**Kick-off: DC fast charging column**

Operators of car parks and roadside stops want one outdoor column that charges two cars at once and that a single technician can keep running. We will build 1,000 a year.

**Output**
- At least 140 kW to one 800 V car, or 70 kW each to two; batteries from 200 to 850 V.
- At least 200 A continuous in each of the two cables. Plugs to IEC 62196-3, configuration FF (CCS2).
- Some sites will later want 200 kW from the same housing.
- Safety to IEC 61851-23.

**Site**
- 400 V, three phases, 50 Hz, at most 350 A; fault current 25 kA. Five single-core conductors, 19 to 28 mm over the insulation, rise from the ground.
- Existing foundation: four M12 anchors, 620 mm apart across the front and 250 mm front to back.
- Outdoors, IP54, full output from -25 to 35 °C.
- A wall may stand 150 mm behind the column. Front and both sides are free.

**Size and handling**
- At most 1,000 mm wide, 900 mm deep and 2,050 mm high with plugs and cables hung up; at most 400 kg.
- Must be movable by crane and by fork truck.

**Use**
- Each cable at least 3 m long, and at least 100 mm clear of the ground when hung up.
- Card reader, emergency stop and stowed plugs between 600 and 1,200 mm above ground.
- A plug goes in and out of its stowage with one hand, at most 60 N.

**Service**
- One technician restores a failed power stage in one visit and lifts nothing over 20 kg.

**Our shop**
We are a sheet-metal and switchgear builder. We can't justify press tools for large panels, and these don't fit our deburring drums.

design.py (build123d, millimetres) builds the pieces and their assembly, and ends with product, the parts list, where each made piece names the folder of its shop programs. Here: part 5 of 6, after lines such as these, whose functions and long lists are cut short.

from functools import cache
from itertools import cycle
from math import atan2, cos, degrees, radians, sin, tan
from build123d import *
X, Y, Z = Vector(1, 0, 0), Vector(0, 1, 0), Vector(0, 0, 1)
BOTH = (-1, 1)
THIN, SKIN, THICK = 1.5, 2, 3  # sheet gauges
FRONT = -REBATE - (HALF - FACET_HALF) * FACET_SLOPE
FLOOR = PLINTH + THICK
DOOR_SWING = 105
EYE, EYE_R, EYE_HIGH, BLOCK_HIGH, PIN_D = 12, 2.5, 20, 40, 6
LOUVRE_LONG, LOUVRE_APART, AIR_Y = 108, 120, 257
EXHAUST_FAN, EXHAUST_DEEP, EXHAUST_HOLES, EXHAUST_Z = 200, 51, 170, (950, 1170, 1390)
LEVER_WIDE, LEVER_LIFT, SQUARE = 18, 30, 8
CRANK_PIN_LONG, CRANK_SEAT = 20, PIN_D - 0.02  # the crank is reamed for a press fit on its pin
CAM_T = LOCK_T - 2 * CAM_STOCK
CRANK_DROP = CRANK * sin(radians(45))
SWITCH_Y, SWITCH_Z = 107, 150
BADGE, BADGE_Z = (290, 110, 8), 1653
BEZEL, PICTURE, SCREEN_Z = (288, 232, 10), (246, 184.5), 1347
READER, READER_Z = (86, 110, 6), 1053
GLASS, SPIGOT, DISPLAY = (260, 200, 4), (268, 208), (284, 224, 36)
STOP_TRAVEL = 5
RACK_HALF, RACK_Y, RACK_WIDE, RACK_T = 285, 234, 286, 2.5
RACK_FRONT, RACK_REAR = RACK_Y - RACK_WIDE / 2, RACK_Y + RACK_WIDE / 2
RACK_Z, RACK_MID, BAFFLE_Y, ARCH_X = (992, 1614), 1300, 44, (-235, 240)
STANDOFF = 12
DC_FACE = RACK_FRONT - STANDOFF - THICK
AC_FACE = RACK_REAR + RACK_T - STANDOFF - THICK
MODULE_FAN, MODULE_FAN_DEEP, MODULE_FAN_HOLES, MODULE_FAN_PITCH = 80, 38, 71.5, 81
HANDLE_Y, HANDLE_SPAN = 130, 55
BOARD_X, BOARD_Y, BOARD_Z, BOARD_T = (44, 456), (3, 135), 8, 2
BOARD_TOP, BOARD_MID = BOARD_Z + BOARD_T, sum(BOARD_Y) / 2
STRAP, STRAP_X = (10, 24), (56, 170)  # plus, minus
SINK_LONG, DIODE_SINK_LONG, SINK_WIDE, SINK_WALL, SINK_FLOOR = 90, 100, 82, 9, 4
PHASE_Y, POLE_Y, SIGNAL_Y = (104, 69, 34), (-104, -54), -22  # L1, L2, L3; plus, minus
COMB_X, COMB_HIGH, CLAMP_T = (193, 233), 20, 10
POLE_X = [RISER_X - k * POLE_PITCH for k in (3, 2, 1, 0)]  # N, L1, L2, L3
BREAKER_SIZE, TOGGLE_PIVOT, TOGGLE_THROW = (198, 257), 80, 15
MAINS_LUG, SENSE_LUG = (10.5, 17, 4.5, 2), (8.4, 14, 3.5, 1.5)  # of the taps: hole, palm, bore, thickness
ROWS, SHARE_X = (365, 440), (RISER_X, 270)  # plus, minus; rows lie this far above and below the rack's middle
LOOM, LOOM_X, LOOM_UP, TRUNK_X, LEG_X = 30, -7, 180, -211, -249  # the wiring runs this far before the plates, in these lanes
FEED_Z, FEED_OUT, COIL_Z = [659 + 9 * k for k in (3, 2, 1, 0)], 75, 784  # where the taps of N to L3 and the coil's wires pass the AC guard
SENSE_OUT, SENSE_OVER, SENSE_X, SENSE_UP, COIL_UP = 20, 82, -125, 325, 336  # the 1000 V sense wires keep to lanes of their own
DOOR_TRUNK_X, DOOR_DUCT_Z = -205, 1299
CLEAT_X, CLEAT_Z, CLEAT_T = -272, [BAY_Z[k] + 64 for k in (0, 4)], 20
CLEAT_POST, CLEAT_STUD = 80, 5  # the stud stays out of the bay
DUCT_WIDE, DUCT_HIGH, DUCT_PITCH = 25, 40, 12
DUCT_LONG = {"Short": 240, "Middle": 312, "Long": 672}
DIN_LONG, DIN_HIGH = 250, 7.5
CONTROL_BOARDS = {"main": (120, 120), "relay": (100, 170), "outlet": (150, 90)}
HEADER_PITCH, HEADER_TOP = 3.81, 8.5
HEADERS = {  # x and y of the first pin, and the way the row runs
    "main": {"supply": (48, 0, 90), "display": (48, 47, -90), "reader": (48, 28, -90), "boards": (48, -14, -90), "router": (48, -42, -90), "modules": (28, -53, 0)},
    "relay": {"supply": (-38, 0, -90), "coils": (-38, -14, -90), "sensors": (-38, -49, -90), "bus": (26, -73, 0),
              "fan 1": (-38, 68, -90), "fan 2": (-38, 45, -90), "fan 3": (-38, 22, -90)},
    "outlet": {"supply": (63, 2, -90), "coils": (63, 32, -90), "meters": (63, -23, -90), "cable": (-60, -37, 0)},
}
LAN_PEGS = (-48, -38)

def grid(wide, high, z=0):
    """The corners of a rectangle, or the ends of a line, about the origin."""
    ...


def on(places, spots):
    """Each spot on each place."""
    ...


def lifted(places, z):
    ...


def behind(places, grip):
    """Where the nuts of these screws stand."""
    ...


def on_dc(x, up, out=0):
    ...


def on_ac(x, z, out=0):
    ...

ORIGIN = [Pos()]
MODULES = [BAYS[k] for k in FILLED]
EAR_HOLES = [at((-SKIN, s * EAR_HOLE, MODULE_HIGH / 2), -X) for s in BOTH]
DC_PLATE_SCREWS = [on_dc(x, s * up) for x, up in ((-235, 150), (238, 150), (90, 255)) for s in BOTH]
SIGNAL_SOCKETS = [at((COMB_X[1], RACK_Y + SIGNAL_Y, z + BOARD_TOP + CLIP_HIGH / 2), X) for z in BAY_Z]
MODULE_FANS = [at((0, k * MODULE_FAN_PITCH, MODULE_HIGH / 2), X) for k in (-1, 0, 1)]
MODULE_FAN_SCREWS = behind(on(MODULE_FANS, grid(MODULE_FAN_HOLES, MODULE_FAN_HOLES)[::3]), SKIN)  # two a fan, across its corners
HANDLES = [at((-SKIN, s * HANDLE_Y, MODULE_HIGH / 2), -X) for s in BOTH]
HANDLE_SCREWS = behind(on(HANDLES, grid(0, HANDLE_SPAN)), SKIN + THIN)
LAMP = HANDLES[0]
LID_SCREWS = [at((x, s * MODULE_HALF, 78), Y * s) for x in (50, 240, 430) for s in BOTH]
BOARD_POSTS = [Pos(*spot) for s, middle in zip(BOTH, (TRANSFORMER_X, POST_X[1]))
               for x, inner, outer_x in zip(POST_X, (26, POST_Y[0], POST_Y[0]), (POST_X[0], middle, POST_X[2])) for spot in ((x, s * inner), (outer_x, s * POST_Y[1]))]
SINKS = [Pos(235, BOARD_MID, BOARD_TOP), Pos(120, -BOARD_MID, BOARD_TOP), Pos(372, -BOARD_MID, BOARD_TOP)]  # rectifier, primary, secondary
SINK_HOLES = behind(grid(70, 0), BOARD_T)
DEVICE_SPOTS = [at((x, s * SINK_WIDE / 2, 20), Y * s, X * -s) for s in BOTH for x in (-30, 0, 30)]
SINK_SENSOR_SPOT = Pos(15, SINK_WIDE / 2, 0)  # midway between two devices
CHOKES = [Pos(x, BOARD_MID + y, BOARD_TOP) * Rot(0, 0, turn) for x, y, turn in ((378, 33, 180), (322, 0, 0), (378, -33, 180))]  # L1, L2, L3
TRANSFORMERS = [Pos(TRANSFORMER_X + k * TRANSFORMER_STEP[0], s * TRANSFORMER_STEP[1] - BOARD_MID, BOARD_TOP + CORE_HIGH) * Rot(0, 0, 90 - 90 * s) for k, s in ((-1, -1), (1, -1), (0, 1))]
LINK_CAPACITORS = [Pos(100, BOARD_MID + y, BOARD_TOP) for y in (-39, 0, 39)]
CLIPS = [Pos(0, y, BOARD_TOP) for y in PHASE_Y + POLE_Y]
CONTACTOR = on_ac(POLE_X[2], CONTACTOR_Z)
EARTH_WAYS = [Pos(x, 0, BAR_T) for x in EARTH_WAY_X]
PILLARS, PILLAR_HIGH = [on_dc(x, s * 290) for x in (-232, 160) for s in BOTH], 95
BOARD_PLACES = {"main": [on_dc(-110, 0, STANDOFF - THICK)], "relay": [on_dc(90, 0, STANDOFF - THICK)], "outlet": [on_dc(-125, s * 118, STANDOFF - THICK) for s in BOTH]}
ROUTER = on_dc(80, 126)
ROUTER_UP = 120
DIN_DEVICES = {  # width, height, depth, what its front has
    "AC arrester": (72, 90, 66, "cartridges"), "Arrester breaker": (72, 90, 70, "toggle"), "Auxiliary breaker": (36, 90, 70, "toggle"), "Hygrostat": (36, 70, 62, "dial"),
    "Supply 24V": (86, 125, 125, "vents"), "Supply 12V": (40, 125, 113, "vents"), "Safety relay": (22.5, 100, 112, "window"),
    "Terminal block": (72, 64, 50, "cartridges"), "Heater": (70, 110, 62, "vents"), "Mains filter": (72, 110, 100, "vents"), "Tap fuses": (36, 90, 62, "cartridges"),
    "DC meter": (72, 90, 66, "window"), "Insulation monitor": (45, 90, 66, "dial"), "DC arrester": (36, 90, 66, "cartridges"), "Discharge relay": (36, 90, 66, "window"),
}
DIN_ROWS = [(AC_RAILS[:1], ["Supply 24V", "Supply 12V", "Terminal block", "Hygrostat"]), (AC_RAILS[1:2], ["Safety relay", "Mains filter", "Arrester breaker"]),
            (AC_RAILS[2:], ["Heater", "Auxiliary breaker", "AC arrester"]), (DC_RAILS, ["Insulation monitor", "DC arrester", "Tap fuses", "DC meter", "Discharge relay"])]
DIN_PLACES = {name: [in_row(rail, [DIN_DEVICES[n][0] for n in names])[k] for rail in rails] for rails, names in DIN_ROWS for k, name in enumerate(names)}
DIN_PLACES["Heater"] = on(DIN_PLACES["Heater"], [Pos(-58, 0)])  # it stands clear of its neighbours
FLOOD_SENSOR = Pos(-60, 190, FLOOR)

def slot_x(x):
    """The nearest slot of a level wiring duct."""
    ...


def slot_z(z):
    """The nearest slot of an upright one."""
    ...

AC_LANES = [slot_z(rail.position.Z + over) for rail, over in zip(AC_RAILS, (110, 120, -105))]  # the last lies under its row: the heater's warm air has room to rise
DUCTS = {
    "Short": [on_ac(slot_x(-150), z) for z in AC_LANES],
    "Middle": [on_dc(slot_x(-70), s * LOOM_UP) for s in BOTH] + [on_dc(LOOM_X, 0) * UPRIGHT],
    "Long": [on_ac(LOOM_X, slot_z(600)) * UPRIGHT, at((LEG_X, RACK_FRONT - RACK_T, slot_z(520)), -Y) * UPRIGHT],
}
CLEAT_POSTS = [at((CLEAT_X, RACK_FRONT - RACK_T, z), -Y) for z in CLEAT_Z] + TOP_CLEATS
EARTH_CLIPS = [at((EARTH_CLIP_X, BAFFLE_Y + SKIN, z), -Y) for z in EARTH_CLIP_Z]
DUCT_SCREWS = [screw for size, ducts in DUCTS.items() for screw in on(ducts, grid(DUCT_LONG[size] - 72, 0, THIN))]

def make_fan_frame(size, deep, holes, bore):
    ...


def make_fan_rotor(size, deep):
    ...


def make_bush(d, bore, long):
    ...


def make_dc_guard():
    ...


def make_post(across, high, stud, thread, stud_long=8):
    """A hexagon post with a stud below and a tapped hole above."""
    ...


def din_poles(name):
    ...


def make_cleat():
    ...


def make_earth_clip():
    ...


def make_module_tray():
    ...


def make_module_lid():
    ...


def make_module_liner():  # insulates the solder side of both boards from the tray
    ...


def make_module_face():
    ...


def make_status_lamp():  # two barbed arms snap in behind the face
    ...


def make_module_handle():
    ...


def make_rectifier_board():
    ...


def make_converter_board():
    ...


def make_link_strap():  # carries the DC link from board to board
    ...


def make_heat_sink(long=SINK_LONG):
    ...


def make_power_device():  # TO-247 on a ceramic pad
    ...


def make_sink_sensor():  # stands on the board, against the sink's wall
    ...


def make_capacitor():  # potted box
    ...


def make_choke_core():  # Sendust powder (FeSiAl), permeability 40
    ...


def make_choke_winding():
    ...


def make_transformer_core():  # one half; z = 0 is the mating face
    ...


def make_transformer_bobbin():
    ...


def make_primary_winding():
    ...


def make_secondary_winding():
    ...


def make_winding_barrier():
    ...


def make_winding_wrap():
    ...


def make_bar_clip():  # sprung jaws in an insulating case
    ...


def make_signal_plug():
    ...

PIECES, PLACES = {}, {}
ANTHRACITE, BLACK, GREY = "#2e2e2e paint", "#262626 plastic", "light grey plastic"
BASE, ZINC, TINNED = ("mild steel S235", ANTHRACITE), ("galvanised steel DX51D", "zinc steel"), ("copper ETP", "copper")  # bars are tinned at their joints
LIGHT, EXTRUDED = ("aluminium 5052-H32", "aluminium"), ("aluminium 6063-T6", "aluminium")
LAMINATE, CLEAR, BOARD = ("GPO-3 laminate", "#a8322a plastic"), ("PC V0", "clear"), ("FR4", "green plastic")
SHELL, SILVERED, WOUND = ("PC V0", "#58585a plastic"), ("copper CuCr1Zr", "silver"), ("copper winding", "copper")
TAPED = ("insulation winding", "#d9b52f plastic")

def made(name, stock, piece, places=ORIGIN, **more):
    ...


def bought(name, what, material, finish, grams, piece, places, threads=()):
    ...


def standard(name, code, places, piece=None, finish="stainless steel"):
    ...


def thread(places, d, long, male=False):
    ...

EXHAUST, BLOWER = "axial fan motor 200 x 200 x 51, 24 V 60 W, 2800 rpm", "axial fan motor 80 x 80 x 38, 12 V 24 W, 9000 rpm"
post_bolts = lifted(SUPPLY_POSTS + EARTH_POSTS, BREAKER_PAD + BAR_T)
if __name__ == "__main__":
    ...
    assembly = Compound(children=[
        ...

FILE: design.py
        *bought("Cleat pillar", "insulating spacer M5 x 80", "PA6-GF30 V0", BLACK, 19, make_post(13, CLEAT_POST, 5, 5, CLEAT_STUD), CLEAT_POSTS, thread(ORIGIN, 5, CLEAT_STUD, True) + thread([Pos(0, 0, CLEAT_POST)], 5, 16)),  # Cleat pillar
        *bought("Cleat", "twin cable clamp 2 x 14", "PA6 V0", BLACK, 20, make_cleat(), lifted(CLEAT_POSTS, CLEAT_POST)),  # Cleat
        *standard("Cleat screw", "ISO7045 M5x30", lifted(CLEAT_POSTS, CLEAT_POST + CLEAT_T)),  # Cleat screw
        *bought("Earth clip", "self-adhesive twin cable clip 2 x 9", "PA6 V0", BLACK, 4, make_earth_clip(), EARTH_CLIPS),  # Earth clip
        *made("DC guard", CLEAR, make_dc_guard()),  # DC guard
        *standard("DC guard screw", "ISO7045 M5x10", lifted(PILLARS, PILLAR_HIGH + THICK)),  # DC guard screw
        *made("Module tray", ZINC, make_module_tray(), MODULES),  # Module tray
        *made("Module lid", ZINC, make_module_lid(), MODULES),  # Module lid
        *standard("Lid screw", "ISO7045 M3x6", on(MODULES, LID_SCREWS)),  # Lid screw
        *made("Module face", ZINC, make_module_face(), MODULES),  # Module face
        *bought("Status lamp", "snap-in LED indicator 6 mm, 12 V 0.2 W, with leads", "PA6", "#35c24a plastic", 2, make_status_lamp(), on(MODULES, [LAMP])),  # Status lamp
        *bought("Module handle", "bow handle 55 mm, M4", "mild steel S235", "chrome", 38, make_module_handle(), on(MODULES, HANDLES), thread(behind(grid(0, HANDLE_SPAN), 0), 4, 10)),  # Module handle
        *standard("Handle screw", "ISO7045 M4x12", on(MODULES, HANDLE_SCREWS)),  # Handle screw
        *bought("Module fan", BLOWER, "PBT-GF30 V0", BLACK, 140, make_fan_frame(MODULE_FAN, MODULE_FAN_DEEP, MODULE_FAN_HOLES, 4), on(MODULES, MODULE_FANS), thread(grid(MODULE_FAN_HOLES, MODULE_FAN_HOLES, MODULE_FAN_DEEP), 4, MODULE_FAN_DEEP)),  # Module fan
        *bought("Module rotor", BLOWER, "PBT-GF30 V0", BLACK, 70, make_fan_rotor(MODULE_FAN, MODULE_FAN_DEEP), on(MODULES, MODULE_FANS)),  # Module rotor
        *standard("Module fan screw", "ISO7045 M4x12", on(MODULES, MODULE_FAN_SCREWS)),  # Module fan screw
        *standard("Board standoff", "STANDOFF M3x8", on(MODULES, BOARD_POSTS), make_bush(4.2, 3, BOARD_Z)),  # Board standoff
        *made("Module liner", ("PC V0", BLACK), make_module_liner(), MODULES),  # Module liner
        *made("Rectifier board", BOARD, make_rectifier_board(), lifted(MODULES, BOARD_Z)),  # Rectifier board
        *made("Converter board", BOARD, make_converter_board(), lifted(MODULES, BOARD_Z)),  # Converter board
        *standard("Board screw", "ISO7045 M3x6", on(MODULES, lifted(BOARD_POSTS, BOARD_TOP))),  # Board screw
        *made("Link strap", TINNED, make_link_strap(), on(MODULES, [Pos(x, 0, BOARD_TOP) for x in STRAP_X])),  # Link strap
        *made("Heat sink", EXTRUDED, make_heat_sink(), on(MODULES, SINKS[:2])),  # Heat sink
        *made("Diode sink", EXTRUDED, make_heat_sink(DIODE_SINK_LONG), on(MODULES, SINKS[2:])),  # Diode sink
        *standard("Sink screw", "ISO7045 M3x6", on(MODULES, on(SINKS, SINK_HOLES))),  # Sink screw
        *bought("Power transistor", "SiC MOSFET 1200 V 7 milliohm TO-247 on a ceramic pad, 50 W", "epoxy moulding compound", BLACK, 8, make_power_device(), on(MODULES, on(SINKS[:2], DEVICE_SPOTS))),  # Power transistor
        *bought("Power diode", "SiC diode 1200 V 80 A TO-247 on a ceramic pad, 60 W", "epoxy moulding compound", BLACK, 8, make_power_device(), on(MODULES, on(SINKS[2:], DEVICE_SPOTS))),  # Power diode
        *standard("Device screw", "ISO7045 M3x12", on(MODULES, on(SINKS, lifted(DEVICE_SPOTS, 6)))),  # Device screw
        *bought("Sink sensor", "insulated NTC temperature sensor 10 kohm, two pins", "epoxy moulding compound", BLACK, 1, make_sink_sensor(), on(MODULES, on(SINKS, [SINK_SENSOR_SPOT]))),  # Sink sensor
        *made("Choke core", ("powder core iron", "dark grey paint"), make_choke_core(), on(MODULES, CHOKES)),  # Choke core
        *made("Choke winding", WOUND, make_choke_winding(), on(MODULES, CHOKES)),  # Choke winding
        *made("Transformer core", ("ceramic ferrite MnZn", "#303234 ceramic"), make_transformer_core(), on(MODULES, on(TRANSFORMERS, [Rot(turn, 0, 0) for turn in (0, 180)]))),  # Transformer core
        *made("Transformer bobbin", ("PBT-GF30 V0", BLACK), make_transformer_bobbin(), on(MODULES, TRANSFORMERS)),  # Transformer bobbin
        *made("Primary winding", WOUND, make_primary_winding(), on(MODULES, TRANSFORMERS)),  # Primary winding
        *made("Winding barrier", TAPED, make_winding_barrier(), on(MODULES, TRANSFORMERS)),  # Winding barrier
        *made("Secondary winding", WOUND, make_secondary_winding(), on(MODULES, TRANSFORMERS)),  # Secondary winding
        *made("Winding wrap", TAPED, make_winding_wrap(), on(MODULES, TRANSFORMERS)),  # Winding wrap
        *bought("Link capacitor", "DC link film capacitor 50 uF 1000 V, 17 A rms, 57.5 x 35 x 50", "PBT-GF30 V0", "#1d2f6b plastic", 120, make_capacitor(), on(MODULES, LINK_CAPACITORS)),  # Link capacitor
        *bought("Bar clip", "busbar clip connector 150 A 1000 V for 5 mm bars", "PBT-GF30 V0", BLACK, 55, make_bar_clip(), on(MODULES, CLIPS)),  # Bar clip
        *bought("Signal plug", "blind-mate CAN plug, 12 way", "PBT-GF30 V0", BLACK, 15, make_signal_plug(), on(MODULES, [Pos(0, SIGNAL_Y, BOARD_TOP)])),  # Signal plug
        *standard("Module screw", "ISO7045 M5x8", on(MODULES, EAR_HOLES)),  # Module screw
    ])

    # ------------------------------------------------------------ names of copies
    def every(*pieces):
        return [f"{piece}-{k + 1}" for piece in pieces for k in range(len(PLACES[piece]))]

    def share(k, parts, *pieces):
        """The k-th of several equal lots of each piece's copies."""
        return [copy for piece in pieces for n in [len(PLACES[piece]) // parts] for copy in every(piece)[k * n:(k + 1) * n]]

    def place_of(copy):
        piece, _, number = copy.rpartition("-")
        return PLACES[piece][int(number) - 1]

    def point(copy, x=0, y=0, z=0):
        return [round(v, 3) for v in (place_of(copy) * Pos(x, y, z)).position]

    def way(copy, local=Z):
        return [round(v, 5) for v in (place_of(copy) * Pos(local)).position - place_of(copy).position]

    def join(kind, copies, hosts):
        """Joins the copies, in even lots, to their hosts."""
        return [[copy, hosts[k * len(hosts) // len(copies)], kind] for k, copy in enumerate(copies)]

    def put(copies, direction=None, travel=60):
        return [{"put": copies} | ({"from": list(direction), "travel": travel} if direction else {})]

    def led(copies, *path, **words):
        return [{"put": copies, "path": [list(move) for move in path], **words}]

    def fit(copies, travel=30, local=Z):
        """Puts each copy in along its own axis."""
        lots = {}
        for copy in copies:
            lots.setdefault(tuple(way(copy, local)), []).append(copy)
        return [step for direction, lot in lots.items() for step in put(lot, direction, travel)]

    def reach(copies, travel, *onward, local=Z):
        """Each copy comes in by the onward moves, then along its own axis."""
        return [step for copy in copies for step in led([copy], Vector(way(copy, local)) * travel, *onward)]

    def inside(copies, travel, depth=40, local=Z):
        """From the open front, at this depth inside the side walls."""
        return [step for copy in copies for step in reach([copy], travel, X * (depth if point(copy)[0] < 0 else -depth), Y * -600, local=local)]

    def hang(name, k, direction, **aside):
        """A door is offered up while its pins stand in the upper lugs; then they are driven home."""
        return [put([f"@{name}"], direction, 200)[0] | {"aside": {pin: [0, 0, (BLOCK_HIGH + EYE_HIGH) / 2 + 1] for pin in share(k, 3, "Hinge pin")} | aside}]

    def group(name, *steps):
        return [{"group": name, "steps": sum(steps, [])}]

    def wound(copies):
        return [{"put": copies, "in_place": "wound"}]

    HANDS = ("left", "right")
    bushes, mats = [every("Pan bush"), every("Plenum bush")], every("Filter mat", "Outlet mat")
    skids = ["Left skid-1", "Middle skid-1", "Right skid-1"]
    front_posts, rear_posts = every("Left front post", "Right front post"), every("Left rear post", "Right rear post")
    heads, side_doors, pans = every("Left head", "Right head"), every("Left door", "Right door"), every("Filter frame", "Fan panel")
    walls, studs = every("Rack front wall", "Rack rear wall"), every("Earth stud")
    dc_standoffs, ac_standoffs = every("Plate standoff")[:len(DC_PLATE_SCREWS)], every("Plate standoff")[len(DC_PLATE_SCREWS):]
    bar_lugs, stud_lugs = every("Earth lug")[:len(EARTH_WAYS)], every("Earth lug")[len(EARTH_WAYS):]
    bar_lug_bolts, stud_bolts = every("Earth bolt")[:len(EARTH_WAYS)], every("Earth bolt")[len(EARTH_WAYS):]
    bay_standoffs = [every("Bay standoff")[k::2] for k in (0, 1)]
    IN_PLUG = ("Plug nose", "Power contact", "Earth contact", "Pilot contact", "Contact carrier", "Carrier insert", "Nose screw", "Left shell", "Right shell", "Shell screw", "Cable boot",
               "Power ring", "Earth ring", "Pilot ring", "Nose seal", "Screw ring", "Nose magnet", "Contact sensor", "Coding resistor")
    LAYERS = ("Primary winding", "Winding barrier", "Secondary winding", "Winding wrap")
    IN_MODULE = ("Module tray", "Module liner", "Module lid", "Lid screw", "Module face", "Status lamp", "Module handle", "Handle screw", "Module fan", "Module fan screw", "Board standoff", "Rectifier board",
                 "Converter board", "Board screw", "Link strap", "Heat sink", "Diode sink", "Sink screw", "Power transistor", "Power diode", "Device screw", "Sink sensor", "Choke core", "Choke winding",
                 "Transformer core", "Transformer bobbin", *LAYERS, "Link capacitor", "Bar clip", "Signal plug")

    # ------------------------------------------------------------ bodies, joints and drives
    bodies = {
        "frame": ["Floor-1"],
        "front door": every("Door skin", "Door cap", "Door rail", "Door stile", "Keeper", "Holster pocket", "Holster cheek", "Door bush", "Front gasket", "Badge", "Antenna", "Door duct", "Door duct lid",
                            "Screen bezel", "Screen glass", "Screen gasket", "Display", "Reader window", "Card reader", "Display screw", "Stop body", "Stop nut", "Stop contacts",
                            "Seat gasket", "Holster plate", "Holster nut", "Holster plate screw", "Flange gasket", "Holster", "Holster limiter", "Holster screw", "Holster catch", "Catch screw",
                            "Holster sensor") + share(0, 3, "Hinge eye", "Hinge pin") + [studs[0], stud_lugs[0], stud_bolts[0]],
        "front spindle": ["Door lock spindle-1", "Lock crank-1", "Crank pin-1", "Lock washer-1", "Cam screw-1"],
        "front lever": ["Door lock lever-1"],
        "lock bar": ["Lock bar-1"],
        "stop button": ["Stop button-1"],
        "breaker toggle": ["Breaker toggle-1"],
    }
    joints, stops, drives = [], [], []
    loops = [{"type": "slot", "between": ["lock bar", "front spindle"], "at": point("Crank pin-1", z=3.5), "axis": [1, 0, 0], "along": [0, 1, 0]}]
    SCREW_OUT = 11 * 360

    def joint(name, kind, host, moves, copy, axis, ends=None, **more):
        joints.append({"name": name, "type": kind, "on": host, "moves": moves, "at": point(copy), "axis": way(copy, axis)} | ({"range": ends} if ends else {}) | more)

    def stop(name, value, *between):
        stops.append({"joint": name, "at": value, "between": between})

    def door(name, k, axis, skin, host, housing, spindle, lever, turn, latch):
        """A door with its swing handle: lift the lever, turn it, open."""
        joint(f"{name} handle", "hinge", host, f"{name} spindle", spindle, turn, [0, 90], after={f"{name} lever": LEVER_LIFT}, holds_by=[spindle, housing])
        joint(f"{name} lever", "hinge", f"{name} spindle", f"{name} lever", lever, -X, [0, LEVER_LIFT], holds_by=[lever, spindle])
        joint(f"{name} door", "hinge", "frame", f"{name} door", share(k, 3, "Hinge pin")[1], axis, [0, DOOR_SWING],
              after={f"{name} lever": LEVER_LIFT, f"{name} handle": 90}, holds_by=latch)
        stop(f"{name} door", DOOR_SWING, skin, share(k, 3, "Hinge block")[1])

    def fan(name, host, case, rotor, torque, rpm):
        bodies[name] = [rotor]
        joint(name, "hinge", host, name, rotor, Z)
        drives.append({"joint": name, "by": [case, rotor], "rated": torque, "peak": 2 * torque, "speed": 6 * rpm, "brake": False})

    door("front", 0, -Z, "Door skin-1", "frame", "Door lock housing-1", "Door lock spindle-1", "Door lock lever-1", -Z, ["Lock bar-1", "Keeper-2"])
    joints.append({"name": "lock bar", "type": "slide", "on": "frame", "moves": "lock bar", "at": point("Bar guide-2"), "axis": [0, 0, 1], "range": [0, 2 * CRANK_DROP]})
    joint("stop button", "slide", "front door", "stop button", "Stop button-1", -Z, [0, STOP_TRAVEL], holds_by=["Stop button-1", "Stop body-1"])
    joint("breaker toggle", "hinge", "frame", "breaker toggle", "Breaker toggle-1", X, [0, 2 * TOGGLE_THROW], holds_by=["Breaker toggle-1", "Breaker-1"])
    for k, (hand, s) in enumerate(zip(HANDS, BOTH)):
        housing, spindle, lever = share(k, 2, "Side lock housing", "Side lock spindle", "Side lock lever")
        bodies[f"{hand} door"] = [side_doors[k], pans[k], housing, studs[k + 1], stud_lugs[k + 1], stud_bolts[k + 1],
                                  mats[k], *bushes[k], *share(k, 2, "Side gasket", "Pan screw", "Cam bush", "Pivot screw"), *share(k + 1, 3, "Hinge eye", "Hinge pin", "Lock screw")]
        bodies[f"{hand} spindle"] = [spindle, f"Lock cam-{k + 1}", f"Lock washer-{k + 2}", f"Cam screw-{k + 2}"]
        bodies[f"{hand} lever"] = [lever]
        door(hand, k + 1, Z * s, side_doors[k], f"{hand} door", housing, spindle, lever, Z * s, [f"Lock cam-{k + 1}", front_posts[k]])
        bodies[f"{hand} link"] = share(k, 2, "Cam link", "Link screw")
        pins = share(k, 2, "Link screw")
        joint(f"{hand} link", "hinge", f"{hand} spindle", f"{hand} link", pins[1], Z * s, [0, 90])
        for end, cam, pin in zip(("lower", "upper"), share(k, 2, "End cam"), pins[::2]):
            bodies[f"{hand} {end} cam"] = [cam]
            joint(f"{hand} {end} cam", "hinge", f"{hand} door", f"{hand} {end} cam", cam, Z * s, [0, 90])
            loops.append({"between": [f"{hand} link", f"{hand} {end} cam"], "at": point(pin, z=CAM_T / 2), "axis": [1, 0, 0]})
        bodies[f"{hand} plug"] = share(k, 2, *IN_PLUG)
        joint(f"{hand} plug", "slide", "front door", f"{hand} plug", f"Plug nose-{k + 1}", Z, [0, 120], comes_out=True, holds_by="hand")
        stop(f"{hand} plug", 0, f"Plug nose-{k + 1}", f"Holster-{k + 1}")
    bodies["right door"] += every("Exhaust fan", "Fan guard", "Exhaust screw")
    for k in range(len(EXHAUST_Z)):
        fan(f"exhaust fan {k + 1}", "right door", f"Exhaust fan-{k + 1}", f"Exhaust rotor-{k + 1}", 0.16, 2800)
    for k in range(len(MODULES)):
        name = f"module {k + 1}"
        bodies[name] = share(k, 4, *IN_MODULE)
        for n, screw in enumerate(share(k, 4, "Module screw")):
            bodies[f"{name} screw {n + 1}"] = [screw]
            joint(f"{name} screw {n + 1}", "screw", "frame", f"{name} screw {n + 1}", screw, Z, [0, SCREW_OUT], pitch=0.8, comes_out=True)
        joint(name, "slide", "frame", name, f"Module tray-{k + 1}", -X, [0, 500], comes_out=True,
              after={"left lever": LEVER_LIFT, "left handle": 90, "left door": DOOR_SWING, f"{name} screw 1": SCREW_OUT, f"{name} screw 2": SCREW_OUT})
        stop(name, 0, f"Module face-{k + 1}", walls[0])
        for n, (case, rotor) in enumerate(zip(share(k, 4, "Module fan"), share(k, 4, "Module rotor"))):
            fan(f"{name} fan {n + 1}", name, case, rotor, 0.02, 9000)

    # ------------------------------------------------------------ joins: TIG seams, unbroken on the shell; drawn-arc studs, spot-welded ledges
    joins = [
        *join("weld", skids, ["Plinth deck-1"]), *join("weld", every("Cover tab"), skids + skids),
        *join("weld", front_posts + rear_posts + ["Back wall-1"], ["Floor-1"]), *join("weld", front_posts + heads + ["Back wall-1"], ["Roof-1"]),
        *join("weld", rear_posts + heads + every("Back rail"), ["Back wall-1"]), *join("weld", heads, front_posts),
        *join("weld", every("Exit pocket"), heads), *join("weld", every("Exit cheek"), heads), *join("weld", every("Exit cheek"), every("Exit pocket")),
        *join("weld", every("Lifting boss", "Roof rail"), ["Roof-1"]), *join("weld", every("Lifting boss"), 2 * every("Roof rail")),
        *join("weld", front_posts + rear_posts, every("Roof rail")), *join("weld", every("Bar guide"), front_posts[1:]),
        *join("weld", front_posts, ["Front collar-1"]), *join("weld", every("Side collar"), front_posts), *join("weld", every("Side collar"), rear_posts),
        *[link for strip in every("Front sill", "Front lintel") for link in join("weld", front_posts + ["Front collar-1"], [strip])],

        *[link for strip in ("Side sill", "Side lintel") for hosts in (front_posts, rear_posts, every("Side collar")) for link in join("weld", every(strip), hosts)],
        *join("weld", every("Front sill", "Side sill"), ["Floor-1"]), ["Front lintel-1", "Roof-1", "weld"], *join("weld", every("Side lintel"), heads), *join("weld", heads, rear_posts),
        *[link for hosts in (heads, rear_posts, ["Back wall-1"]) for link in join("weld", every("Eave filler"), hosts)],
        *join("weld", every("Hinge eye"), ["Door skin-1"] + side_doors), *join("weld", studs, ["Door skin-1", *side_doors, "Floor-1", *rear_posts]),
        *join("weld", every("Pan bush", "Plenum bush"), side_doors), *join("weld", every("Cam bush"), side_doors),
        [mats[1], side_doors[1], "glue"], *join("weld", every("Keeper"), ["Door stile-1"]),
        *join("weld", every("Door cap", "Door rail", "Door stile", "Holster pocket", "Holster cheek", "Door bush"), ["Door skin-1"]),
        *[link for rail in every("Door rail") for link in join("weld", every("Door stile"), [rail])],  # filled and ground flush under the gasket
        *join("weld", every("Holster cheek"), every("Holster pocket")), *join("weld", every("Module ledge"), walls),
        *join("press", every("Hinge pin"), every("Hinge eye")), ["Crank pin-1", "Lock crank-1", "press"],
        *join("press", dc_standoffs, walls[:1]), *join("press", ac_standoffs, walls[1:]), *join("press", every("Control standoff"), ["DC plate-1"]),
        *join("press", every("Board standoff"), every("Module tray")), *join("press", every("Carrier insert"), every("Contact carrier")),
        *join("glue", every("Side gasket", "Gland gasket"), side_doors + ["Gland plate-1"]), *join("glue", every("Door stile", "Door rail"), ["Front gasket-1"]),
        *join("glue", every("Badge", "Reader window", "Screen bezel", "Screen gasket"), ["Door skin-1"]),
        ["Screen glass-1", "Screen bezel-1", "glue"], ["Antenna-1", "Badge-1", "glue"], *join("glue", every("Holster sensor"), every("Holster")),
        *join("glue", every("Seat gasket"), every("Holster pocket")), *join("glue", every("Flange gasket"), every("Holster plate")), *join("glue", every("Earth clip"), ["Side baffle-1"]),
        ["Door duct-1", "Door skin-1", "glue"], ["Door duct lid-1", "Door duct-1", "clamp"], *join("glue", every("Module liner"), every("Module tray")),
        ["Stop contacts-1", "Stop body-1", "clamp"], *join("clamp", every("Contact sensor"), every("Power contact")),
        *join("glue", every("Nose magnet"), every("Plug nose")), *join("glue", every("Right shell"), every("Left shell")),  # a bead of polyurethane sealant closes the handle's seam
        *[link for piece in ("Contact sensor", "Coding resistor") for link in join("glue", every(piece), every("Contact carrier"))],
        *join("snap", every("Status lamp"), every("Module face")), *join("press", every("Holster nut"), every("Holster plate")), *join("press", bay_standoffs[0] + bay_standoffs[1], walls),
        *[link for size in DUCTS for link in join("clamp", every(f"{size} duct lid"), every(f"{size} duct"))],
        *[link for k, (rails, names) in enumerate(DIN_ROWS) for name in names for link in join("clamp", every(name), every("DIN rail")[k:k + len(rails)])],
        *join("glue", every("Choke core"), every("Choke winding")), *join("glue", every("Choke winding"), every("Rectifier board")),
        *join("glue", every("Transformer core"), every("Transformer bobbin")), *join("glue", every("Transformer core")[::2], every("Converter board")),
        *[link for layer, under in zip(LAYERS, ("Transformer bobbin", *LAYERS)) for link in join("glue", every(layer), every(under))],
        *join("solder", every("Link capacitor"), every("Rectifier board")), *join("solder", every("Link strap"), every("Rectifier board")),
        *[link for piece in ("Link strap", "Power diode", "Signal plug") for link in join("solder", every(piece), every("Converter board"))],
    ]
    for k in range(len(MODULES)):
        boards, clips = share(k, 4, "Rectifier board", "Converter board"), share(k, 4, "Bar clip")
        joins += join("solder", share(k, 4, "Power transistor"), boards) + join("solder", clips[:3], boards[:1]) + join("solder", clips[3:], boards[1:])
        sensors = share(k, 4, "Sink sensor")
        joins += join("glue", sensors, share(k, 4, "Heat sink", "Diode sink")) + join("solder", sensors[:1], boards[:1]) + join("solder", sensors[1:], boards[1:])

    # ------------------------------------------------------------ order of assembly
    def hinge_steps(n):
        return fit([f"Hinge block-{n}"], 60, Y) + inside(share(n - 1, 9, "Hinge screw"), 15) + fit([f"Hinge pin-{n}"], 50)

    def side_door_steps(k):
        inward, hand = X * -BOTH[k], HANDS[k]
        fans = group("fan panel", put(pans[1:]), *[fit(share(n, 3, "Exhaust fan", "Exhaust rotor")) for n in range(3)],
                     fit(every("Fan guard")), fit(every("Exhaust screw"), 80)) if k else []
        screws = [step for copy in (f"Lock washer-{k + 2}", f"Cam screw-{k + 2}", *share(k, 2, "Pivot screw")) for step in led([copy], inward * 26, Y * -300)]
        cams = group(f"{hand} cams", put(share(k, 2, "Cam link")), put(share(k, 2, "Lock cam", "End cam"), inward), fit(share(k, 2, "Link screw")))
        return cams + led([f"@{hand} cams"], Y * 15, inward * -100) + group(
            f"{hand} door", put([side_doors[k]]), put(share(k + 1, 3, "Hinge eye") + bushes[k] + share(k, 2, "Cam bush") + [studs[k + 1]], inward),
            put(share(k, 2, "Side gasket"), inward), fit(share(k, 2, "Side lock housing", "Side lock spindle", "Side lock lever"), 50), fit(share(k + 1, 3, "Lock screw")),
            put([mats[k]], inward), fans, put(["@fan panel"] if k else pans[:1], inward), fit(share(k, 2, "Pan screw")),
            fit([stud_lugs[k + 1]]), fit([stud_bolts[k + 1]]),
        ) + hang(f"{hand} door", k + 1, -inward) + screws

    def cleat_steps(k):
        return [step for piece in ("Cleat pillar", "Cleat", "Cleat screw") for step in fit(share(k, 2, piece), 150)]

    def holster_steps(k):
        plate, holster, sensor = share(k, 2, "Holster plate", "Holster", "Holster sensor")
        return (group(f"holster {k + 1}", put([plate]), fit(share(k, 2, "Holster nut", "Flange gasket")), fit([holster], 80), fit(share(k, 2, "Holster limiter")), fit(share(k, 2, "Holster screw")),
                      fit(share(k, 2, "Holster catch"), 70), fit(share(k, 2, "Catch screw"), 70), fit([sensor]))
                + fit(share(k, 2, "Seat gasket"), 90) + put([f"@holster {k + 1}"], way(plate), 100) + fit(share(k, 2, "Holster plate screw")))

    def plug_steps(k):
        def of(*pieces):
            return share(k, 2, *pieces)
        return group(
            f"plug {k + 1}", put(of("Left shell")),
            group(f"insert {k + 1}", put(of("Contact carrier")), fit(of("Carrier insert")), fit(of("Power contact", "Earth contact", "Pilot contact"), 40, -Z),
                  fit(of("Power ring", "Earth ring", "Pilot ring"), 60, -Z), fit(of("Contact sensor", "Coding resistor"))),
            put([f"@insert {k + 1}"], X, 80), put(of("Cable boot"), X), put(of("Right shell"), X), fit(of("Shell screw"), 50),
            group(f"nose {k + 1}", put(of("Plug nose")), fit(of("Nose magnet", "Nose seal"), 60)),
            put([f"@nose {k + 1}"], way(f"Plug nose-{k + 1}", -Z)), fit(of("Screw ring"), 70), fit(of("Nose screw"), 80),
        ) + put([f"@plug {k + 1}"], way(f"Plug nose-{k + 1}"), 80)

    def module_steps(k):
        def of(*pieces):
            return share(k, 4, *pieces)

        def sink(n):
            devices = of("Power transistor", "Power diode")[6 * n:6 * n + 6]
            name = f"sink {3 * k + n + 1}"
            return (group(name, put([of("Heat sink", "Diode sink")[n]]), fit(devices), fit(share(3 * k + n, 12, "Device screw")), fit(share(3 * k + n, 12, "Sink sensor"), local=Y))
                    + put([f"@{name}"], Z, 80) + fit(share(3 * k + n, 12, "Sink screw")))

        def choke(n):
            return group(f"choke {n}", put([f"Choke core-{n}"]), wound([f"Choke winding-{n}"])) + put([f"@choke {n}"], Z, 80)

        def transformer(n):
            return group(f"transformer {n}", put([f"Transformer bobbin-{n}"]), *[wound([f"{layer}-{n}"]) for layer in LAYERS],
                         fit(share(n - 1, 12, "Transformer core"), 40, -Z)) + put([f"@transformer {n}"], Z, 80)

        three = range(3 * k + 1, 3 * k + 4)
        return group(
            f"module {k + 1}", put(of("Module tray")), put(of("Board standoff"), -Z, 20), put(of("Module liner"), Z, 100),
            group(f"rectifier {k + 1}", put(of("Rectifier board")), sink(0), put(of("Link capacitor") + of("Bar clip")[:3], Z, 80), *map(choke, three)),
            group(f"converter {k + 1}", put(of("Converter board")), sink(1), sink(2), put(of("Signal plug") + of("Bar clip")[3:], Z, 80), *map(transformer, three)),
            put([f"@rectifier {k + 1}"], Z, 100), put([f"@converter {k + 1}"], Z, 100), fit(of("Board screw"), 90), put(of("Link strap"), Z, 90),
            group(f"face {k + 1}", put(of("Module face")), fit(of("Status lamp")), *[fit([f"Module fan-{n}", f"Module rotor-{n}"]) for n in three], fit(of("Module fan screw"))),
            put([f"@face {k + 1}"], -X), fit(of("Module handle")), reach(of("Handle screw"), 27, Z * 100), put(of("Module lid"), Z, 100), fit(of("Lid screw")),
        ) + put([f"@module {k + 1}"], -X, 600) + fit(of("Module screw"), 80)

    ac_posts = len(post_bolts)
    order = sum([
        put(["Plinth deck-1"]), put(skids, -Z), put(every("Cover tab")[:3], -Y), put(every("Cover tab")[3:], Y),
        group("shell",
              put(["Floor-1"]), fit(studs[3:4]),
              group("back", put(["Back wall-1"]), put(rear_posts + every("Back rail"), -Y), fit(studs[4:])), put(["@back"], Y, 100),
              group("lock post", put(front_posts[1:]), put(every("Bar guide"), -X)), put(["@lock post"], Z, 100), put(front_posts[:1], Z, 100),
              put(every("Front sill", "Side sill"), Z), put(every("Side lintel"), Z), put(every("Eave filler"), Z, 250),
              *[group(f"{hand} head", put([heads[k]]), put(share(k, 2, "Exit pocket"), X * -s), put(share(k, 2, "Exit cheek"), X * -s)) + put([f"@{hand} head"], Z, 250)
                for k, (hand, s) in enumerate(zip(HANDS, BOTH))],
              group("roof", put(["Roof-1"]), put(every("Lifting boss"), -Z), put(every("Roof rail"), -Z)), put(["@roof"], Z, 100),
              put(["Front lintel-1"], -Y), fit(every("Front collar", "Side collar"), 60)),
        put(["@shell"], Z), inside(every("Floor washer", "Floor bolt"), 120), *[reach(share(k, 2, "Floor nut"), 35, X * 150 * s) for k, s in enumerate(BOTH)],
        reach(every("Flood sensor", "Sensor screw") + stud_lugs[3:] + stud_bolts[3:], 80, Y * -600),
        fit(every("Cable gland"), 90), *[reach([nut], 15, X * -70 * s, Z * -40, Y * -600) for nut, s in zip(every("Gland nut"), BOTH)],
        *[fit(share(k, 3, "Door switch", "Switch plunger"), 60) for k in range(3)],
        reach(every("Switch nut")[:1], 35, Z * -80, Y * -200), inside(every("Switch nut")[1:], 35), fit(every("Cable hook")), fit(every("Hook screw")), inside(every("Hook nut"), 30),
        fit(every("Door lock housing", "Door lock spindle", "Door lock lever"), 60), inside(share(0, 3, "Lock screw"), 30), *map(hinge_steps, range(1, 10)),
        group("rack",
              put(walls[1:]), put(share(1, 2, "Module ledge"), -Y), put(ac_standoffs, Y), put(bay_standoffs[1], -X),
              group("AC plate",
                    put(["AC plate-1"]), fit(["Breaker-1", "Breaker toggle-1"]), fit(every("Breaker screw"), 120), fit(["AC contactor-1"]), fit(every("AC contactor screw")),
                    fit(every("Supply insulator", "Earth pillar") + every("DIN rail")[:3]), fit(every("Rail screw")[:6]),
                    fit(every("Short duct") + ["Long duct-1"], 200), fit(every("Duct screw")[:6] + every("Duct screw")[12:14], 200), fit(every("Short duct lid") + ["Long duct lid-1"], 200),
                    *[put([f"{name}-1"], -X, DIN_LONG) for _, names in DIN_ROWS[:3] for name in names[::-1]],
                    put(every("Supply bar", "Outer supply bar", "Breaker link", "Mains choke", "Earth bar"), -Y, 150),
                    led(every("Tap lug"), Z * -7, Y * -150, aside={"Mains choke-1": [0, 0, 12]}), fit(every("Mains choke screw"), 150), fit(bar_lugs, 80),
                    fit(every("Terminal bolt")[:-3] + every("Bar bolt")[:ac_posts] + bar_lug_bolts, 80)),
              put(["@AC plate"], -Y), fit(every("Plate screw")[len(DC_PLATE_SCREWS):]),
              *[put([f"Riser L{n}-1"], -Y, 200) for n in (1, 2, 3)], fit(every("Terminal bolt")[-3:]),
              put(["AC guard-1"], -Y, 250), fit(share(0, 2, "AC guard screw"), 150), put(every("Bar comb"), X, 100),
              *[led(every(piece), X * -30, Y * -300) for piece in ("Minus riser", "Plus riser")], put(every("Rack shelf"), -Y),
              group("back plane", put(["Back plane-1"]), put(every("Signal socket"), -X), fit(every("Socket screw"))), put(["@back plane"], X, 100),
              put(every("Bar clamp"), -X, 500), fit(every("Clamp screw"), 70),
              group("front wall", put(walls[:1]), put(share(0, 2, "Module ledge"), Y), put(dc_standoffs, Y), put(bay_standoffs[0], -X)), put(["@front wall"], -Y, 150), fit(every("Shelf screw", "Comb screw"), 20),
              group("DC plate",
                    put(["DC plate-1"]), put(every("Control standoff"), Y), fit(every("DC contactor", "Discharge resistor", "Router") + every("DIN rail")[3:]),
                    fit(every("DC contactor screw", "Case screw") + every("Rail screw")[6:]), *[put(every(name), -X, DIN_LONG) for name in DIN_ROWS[3][1][::-1]],
                    fit(every("Middle duct"), 120), fit(every("Duct screw")[6:12], 60), fit(every("Middle duct lid"), 120),
                    fit(every("Main board", "Relay board", "Outlet board", "Bar insulator", "Guard pillar")), fit(every("Control screw")),
                    put(every("Plus bar", "Minus bar", "Outlet bar"), -Y), fit(every("Fuse", "Shunt", "Outlet lug", "Sense lug")), fit(every("Bar bolt")[ac_posts:-4])),
              put(["@DC plate"], -Y, 120), fit(every("Plate screw")[:len(DC_PLATE_SCREWS)], 100), fit(every("Bar bolt")[-4:]), fit(every("Bar nut")),
              fit(["Long duct-2"], 150), fit(every("Duct screw")[14:], 150), fit(["Long duct lid-2"], 150),
              put(["DC guard-1"], -Y), fit(every("DC guard screw")), put(["Inlet partition-1"], -X), fit(every("Partition screw", "Grommet")), cleat_steps(1)),
        led(["@rack"], Z * 35, Y * -500), fit(every("Rack bolt")[:2], 500), reach(every("Rack bolt")[2:4], 40, Z * 85, Y * -500),
        *[reach([bolt], 80, X * -80 * s, Y * -300) for bolt, s in zip(every("Rack bolt")[4:], BOTH)],
        group("gland plate", put(["Gland plate-1"]), put(["Gland gasket-1"], -Z), fit(every("Supply gland", "Data gland")), fit(every("Supply gland nut", "Data gland nut"))),
        led(["@gland plate"], Z * 50, X * -40, Y * -450), reach(every("Gland plate screw"), 80, X * -40, Y * -600),
        led(["Terminal guard-1"], Y * -120, Z * 60, X * -100, Y * -450), reach(share(1, 2, "AC guard screw"), 150, X * -100, Y * -400),
        put(every("Blanking plate", "Top baffle"), -X, 150), fit(every("Baffle screw"), 150), *map(module_steps, range(len(MODULES))), *map(side_door_steps, (0, 1)),
        led(["Side baffle-1"], Y * -30, X * 18, Z * 35, Y * -150), reach(every("Side baffle screw"), 15, Y * -200),
        *[led([copy], X * -12, Y * -150) for copy in ("Lock crank-1", "Lock washer-1", "Cam screw-1")],
        led(["Lock bar-1"], X * -6, Y * -150), reach(every("Lock washer")[3:], 4, Y * -150), reach(every("Cam screw")[3:], 10.05, Y * -150),
        fit(every("Earth clip"), 150), cleat_steps(0),
        group("front door",
              put(["Door skin-1"]), put(every("Door cap", "Door rail", "Holster pocket", "Door bush") + share(0, 3, "Hinge eye") + studs[:1], Y, 100),
              put(every("Door stile", "Holster cheek"), Y, 100), put(every("Keeper"), Y), put(["Front gasket-1", "Screen gasket-1"], Y, 100),
              fit(every("Badge", "Screen bezel", "Reader window")), fit(every("Antenna", "Screen glass", "Card reader") + stud_lugs[:1]),
              fit(["Display-1"]), fit(every("Display screw") + stud_bolts[:1]),
              fit(["Stop body-1", "Stop button-1"]), fit(["Stop nut-1"]), put(["Stop contacts-1"], Y), fit(["Door duct-1"], 80), fit(["Door duct lid-1"], 80)),
        hang("front door", 0, -Y, **{"Lock bar-1": [0, 0, 2 * CRANK_DROP]}),
        led(["Crank pin-1"], X * -(CRANK_PIN_LONG + 1), Z * -200, X * -170, Y * -200), *map(holster_steps, (0, 1)), *map(plug_steps, (0, 1)),
        put(["Front cover-1"], -Y), put(["Rear cover-1"], Y), put(["Side cover-1"], -X), put(["Side cover-2"], X), fit(every("Cover screw", "Roof plug")),
    ], [])

    # ------------------------------------------------------------ cables
    # 400 V 305 A: site cables, floor glands, supply bars, breaker, links, AC contactor, risers, module clips.
    # 155 to 950 V DC, 250 A an outlet: module clips, risers, fuse or shunt, DC contactors, lugs, 70 mm2 cores, plug contacts.
    #   Two short 6 mm2 double-insulated leads, on lugs under the output contactors' bolts, tap the outlet bars for the 16 A tap fuses; from these, sense wires lead to meter,
    #   insulation monitor and arrester, and through the discharge relay and its resistor. Monitors and arresters are wired to the earth bar.
    # 400 V surges and ripple: a lug and a 10 mm2 tap on each pole of the breaker's load side, arrester breaker, AC arrester and mains filter, earth bar.
    #   The mains choke closes round all poles between these and the grid.
    # 230 V 10 A: L1 and N at the arrester breaker's line terminals, up through the auxiliary breaker, terminal block; from there both supplies and, by its thermostat, the heater.
    #   The supplies take line, neutral and earth below, and give their low voltage above.
    # 24 V 20 A (Supply 24V): safety relay, relay board, meters and monitors. The safety relay gives the coil supply while
    #   the stop button and the three door switches, all in series, are closed. The relay board drives the three exhaust fans (2.5 A each),
    #   the AC contactor and the sharing contactors, and reads hygrostat and flood sensor.
    # 12 V 10 A (Supply 12V): main board; from it display, reader, router and outlet boards, and CAN to the module sockets.
    #   Each outlet board drives its two contactors and discharge relay, and reads pilot, meter, monitor and holster sensor.
    # In each module: clips, fuses, precharge relays, chokes, rectifier bridge, 650 to 820 V link, straps, converter bridge, resonant inductors,
    #   primaries, resonant capacitors; secondaries, star-delta relays, diodes, film capacitor with its bleeder, clips.
    #   12 V 10 A from the link (rectifier board): three fans, and the converter board with the serial line and the status lamp.
    #   Each board reads the sensors on its own heat sinks.
    BLACK_WIRE, RED_WIRE, GREY_WIRE, BROWN_WIRE, EARTH_WIRE = "#1a1a1a rubber", "#b3261e rubber", "#8a8d90 rubber", "#6b4423 rubber", "#6fae2e rubber"
    cables = []

    def lay(d, finish, through):
        cables.append({"d": d, "finish": finish, "through": [[body, [round(v, 2) for v in p], [round(v, 4) for v in heading.normalized()]] for body, p, heading in through]})

    def run(*points, body="frame"):
        return [(body, p.position if isinstance(p, Location) else Vector(p)) for p in points]

    def wire(d, finish, corners):
        """Straight runs between corners, bent at 3.5 diameters where there is room."""
        path = []
        for body, p in corners:  # two branches part where their common trunk ends
            while len(path) > 1 and (path[-1][1] - path[-2][1]).cross(p - path[-1][1]).length < 0.5:
                path.pop()
            if not path or (p - path[-1][1]).length > 0.01:
                path.append((body, p))
        headings = [(b[1] - a[1]).normalized() for a, b in zip(path, path[1:])]
        through = [(*path[0], headings[0])]
        rooms = [(b[1] - a[1]).length * (0.98 if k in (0, len(path) - 2) else 0.49) for k, (a, b) in enumerate(zip(path, path[1:]))]
        for k, ((body, p), before, after) in enumerate(zip(path[1:], headings, headings[1:])):
            lead = min(3.5 * d * tan(radians(before.get_angle(after) / 2)), *rooms[k:k + 2])
            through += [(body, p - before * lead, before), (body, p + after * lead, after)]
        lay(d, finish, through + [(*path[-1], headings[-1])])

    # Every branch of the loom runs from its terminal to the middle of the DC plate.
    DC_Y_LOOM, AC_Y_LOOM, LEG_Y_LOOM, DOOR_Y_LOOM = DC_FACE - LOOM, AC_FACE - LOOM, RACK_FRONT - RACK_T - LOOM, FRONT + 16

    def dc(x, up, out=LOOM):
        return on_dc(x, up, out)

    def dc_lane(x, up):
        return run(dc(x, up), dc(LOOM_X, up), dc(LOOM_X, 0))

    def row_lane(x, s):
        return run(dc(x, s * COIL_UP), dc(slot_x(55), s * COIL_UP)) + dc_lane(slot_x(55), s * LOOM_UP)

    def trunk(z):
        return run((TRUNK_X, DC_Y_LOOM, z)) + dc_lane(TRUNK_X, LOOM_UP if z > RACK_MID else -LOOM_UP)

    def leg_lane(z):
        return run((LEG_X, LEG_Y_LOOM, z), (LEG_X, LEG_Y_LOOM, 875)) + trunk(AC_LANES[0])

    def ac_lane(x, z):
        top, over = AC_LANES[0], AC_LANES[0] + 3 * DUCT_PITCH
        return run(*[on_ac(*spot, LOOM) for spot in ((x, z), (LOOM_X, z), (LOOM_X, top), (TRUNK_X, top), (TRUNK_X, over))]) + trunk(over)

    def floor_lane(x):
        return run((x, SWITCH_Y, SWITCH_Z), (TRUNK_X, SWITCH_Y, SWITCH_Z), (TRUNK_X, LEG_Y_LOOM, SWITCH_Z)) + leg_lane(SWITCH_Z)

    def roof_lane(y):
        return run((254, y, 1640), (TRUNK_X, y, 1640)) + trunk(1640)

    def door_lane(*points):
        """Along the door to its hinge side, and over it in a hanging loop."""
        z = points[-1][2]
        return (run(*points, (DOOR_TRUNK_X, DOOR_Y_LOOM, z), (DOOR_TRUNK_X, DOOR_Y_LOOM, 720), (-275, -8, 660), (-275, -8, 480), body="front door")
                + run((TRUNK_X, LEG_Y_LOOM, 480), (TRUNK_X, LEG_Y_LOOM, slot_z(560))) + leg_lane(slot_z(560)))

    def header(kind, name, pin, k=0):
        """Up from a pin of a control board's header."""
        x, y, turn = HEADERS[kind][name]
        foot = BOARD_PLACES[kind][k] * Pos(x, y) * Rot(0, 0, turn) * Pos((pin - 1) * HEADER_PITCH, 0)
        return run(*[foot * Pos(0, 0, z) for z in (HEADER_TOP, LOOM + THICK - STANDOFF)])

    def board(kind, name, pin=1, k=0):
        start = header(kind, name, pin, k)
        x, _, z = start[0][1]
        return start + dc_lane(LOOM_X + (LOOM if x > LOOM_X else -LOOM), slot_z(z) - RACK_MID)

    def poles(name):
        """x of each terminal of a rail device."""
        return [(DIN_PLACES[name][0] * pole).position.X for pole in din_poles(name)]

    def face_z(name, s, k=0):
        """Its upper (1) or lower (-1) terminals."""
        return DIN_PLACES[name][k].position.Z + s * DIN_DEVICES[name][1] / 2

    ways = {(name, k): cycle(poles(name)) for name, places in DIN_PLACES.items() for k in range(len(places))}
    ac_lanes = {name: lane for (_, names), lane in zip(DIN_ROWS, AC_LANES) for name in names}
    last_slot = DUCTS["Short"][0].position.X + DUCT_LONG["Short"] / 2 - DUCT_PITCH

    def stub(name, k=0, pole=None, lane=None):
        """From a terminal of a rail device, the next unless one is named, to the nearest slot of a duct, and into it."""
        x = next(ways[name, k]) if pole is None else poles(name)[pole]
        lane = lane or ac_lanes.get(name, RACK_MID + BOTH[k] * LOOM_UP)
        y, slot = (AC_Y_LOOM, min(slot_x(x), last_slot)) if name in ac_lanes else (DC_Y_LOOM, slot_x(x))
        s = 1 if lane > face_z(name, 0, k) else -1
        z = face_z(name, s, k)
        return run((x, y, z), (x, y, z + 6 * s), (slot, y, z + 18 * s), (slot, y, lane))

    def device(name, k=0, **terminal):
        start = stub(name, k, **terminal)
        x, _, z = start[-1][1]
        return start + (ac_lane(x, z) if name in ac_lanes else dc_lane(x, z - RACK_MID))

    def mouth(lug, sizes, onward=0):
        _, palm, bore, t = sizes
        return point(lug, -2.2 * palm - onward, 0, (bore + t) / 2 + 0.1)

    def router(port):
        return dc_lane(ROUTER.position.X - 35, ROUTER_UP + port * DUCT_PITCH)

    NEUTRAL, LINE, EARTH = range(3)  # 230 V terminals, from the left
    FEED, CHAIN_OUT, CHAIN_BACK, COILS = range(4)  # those of the safety relay

    def safety(pole):
        return device("Safety relay", pole=pole)

    def from_below(name, pole):
        """From a lower terminal in the top row to the duct under it."""
        return device(name, pole=pole, lane=AC_LANES[1])

    def protected(pole):
        """From an upper, load terminal of the auxiliary breaker, round its left side and down to its duct."""
        name = "Auxiliary breaker"
        x, z, slot = poles(name)[pole], face_z(name, 1), slot_x(poles(name)[0]) - (2 + pole) * DUCT_PITCH
        return run(*[on_ac(*spot, LOOM - 6 * pole) for spot in ((x, z), (x, z + 14), (slot, z + 14))]) + ac_lane(slot, ac_lanes[name])

    def switch_lead(k, s):
        """From one of the two leads of a door switch."""
        lead, (x, _, z) = (point(f"Door switch-{k + 1}", 0, 3 * s, -back) for back in (28, 34))
        return run(lead, (x, DC_Y_LOOM, z)) + trunk(z) if k == 0 else run(lead) + floor_lane(x)

    def stop_lead(s):
        """From one of the two leads of the stop button."""
        x, y, z = point("Stop contacts-1", -15, 8 * s, -35)
        return door_lane((x, y, z), (4 * s - 34, y, z), (4 * s - 34, DOOR_Y_LOOM, 945))

    line_side, load_side = face_z("Arrester breaker", 1), face_z("Arrester breaker", -1)
    for lug, tap_x, z, x in zip(every("Tap lug"), POLE_X, FEED_Z, poles("Arrester breaker")):
        ends = [mouth(lug, MAINS_LUG, onward) for onward in (0, 6)]
        wire(6, BROWN_WIRE, run(*ends, on_ac(tap_x, z, FEED_OUT), on_ac(x, z, FEED_OUT), on_ac(x, z, LOOM + 10), on_ac(x, line_side, LOOM + 10)))
        wire(6, BROWN_WIRE, run(on_ac(x, load_side, LOOM), on_ac(x, face_z("AC arrester", 1), LOOM)))
    for n, (x, to_x) in enumerate(zip(poles("Arrester breaker")[1:], poles("Mains filter")[1:]), 1):
        z = face_z("Mains filter", -1)
        wire(4, BROWN_WIRE, run(*[on_ac(*spot, LOOM + 6 * n) for spot in ((x, load_side), (x, z - 14), (to_x, z - 14), (to_x, z))]))
    supplies, mains = ("Supply 24V", "Supply 12V"), []
    for pole in (NEUTRAL, LINE):
        mains += [(device("Arrester breaker", pole=pole), device("Auxiliary breaker", pole=pole)), (protected(pole), device("Terminal block", pole=pole)),
                  *[(from_below("Terminal block", pole), from_below(name, pole)) for name in supplies], (from_below("Terminal block", pole), device("Heater", pole=pole))]
    ac_coil = ac_lane(CONTACTOR.position.X - 73, COIL_Z)
    jack = point("Main board-1", -CONTROL_BOARDS["main"][0] / 2 + 2, LAN_PEGS[1], 8)
    signals = [
        (device("Supply 24V"), safety(FEED)), (device("Supply 24V"), board("relay", "supply")), (device("Supply 12V"), board("main", "supply")),
        (safety(COILS), board("relay", "coils", 2)), (ac_coil, board("relay", "coils", 3)), (ac_coil, board("relay", "sensors", 4)), (device("Hygrostat"), board("relay", "sensors", 2)),
        (board("main", "boards", 3), board("relay", "bus", 2)), (board("main", "router"), router(-1)),
        (run(jack, (TRUNK_X, *jack[1:])) + trunk(RACK_MID + 60), router(0)),
        (run(point("Flood sensor-1", z=22), point("Flood sensor-1", z=SWITCH_Z - FLOOR)) + floor_lane(FLOOD_SENSOR.position.X), board("relay", "sensors", 3)),
        (safety(CHAIN_OUT), switch_lead(0, -1)), (switch_lead(0, 1), switch_lead(1, -1)), (switch_lead(1, 1), switch_lead(2, -1)),
        (switch_lead(2, 1), stop_lead(-1)), (stop_lead(1), safety(CHAIN_BACK)),
        (door_lane((-DISPLAY[0] / 2, FRONT + 28, SCREEN_Z), (-175, FRONT + 28, SCREEN_Z)), board("main", "display", 2)),
        (door_lane((-32, DOOR_Y_LOOM, READER_Z - 30)), board("main", "reader", 2)), (door_lane((-60, FRONT + 5, BADGE_Z)), router(1)),
        *[(run(dc(x, -35)) + dc_lane(x, -LOOM_UP), board("relay", "coils", pin)) for x, pin in zip(SHARE_X, (5, 7))],
        *[(run(socket, socket * Pos(0, 0, 254 - COMB_X[1])) + roof_lane(RACK_Y + SIGNAL_Y), board("main", "modules", 2)) for socket in SIGNAL_SOCKETS],
        *[(run((304, AIR_Y + EXHAUST_FAN / 2, z), (304, 375, z), (304, 375, 800), (304, 325, 770), body="right door")
           + run((261, 325, 770), (261, 325, 1000), (254, 340, 1060)) + roof_lane(340), board("relay", f"fan {n}", 2)) for n, z in enumerate(EXHAUST_Z, 1)],
    ]
    taps, senses = [], []
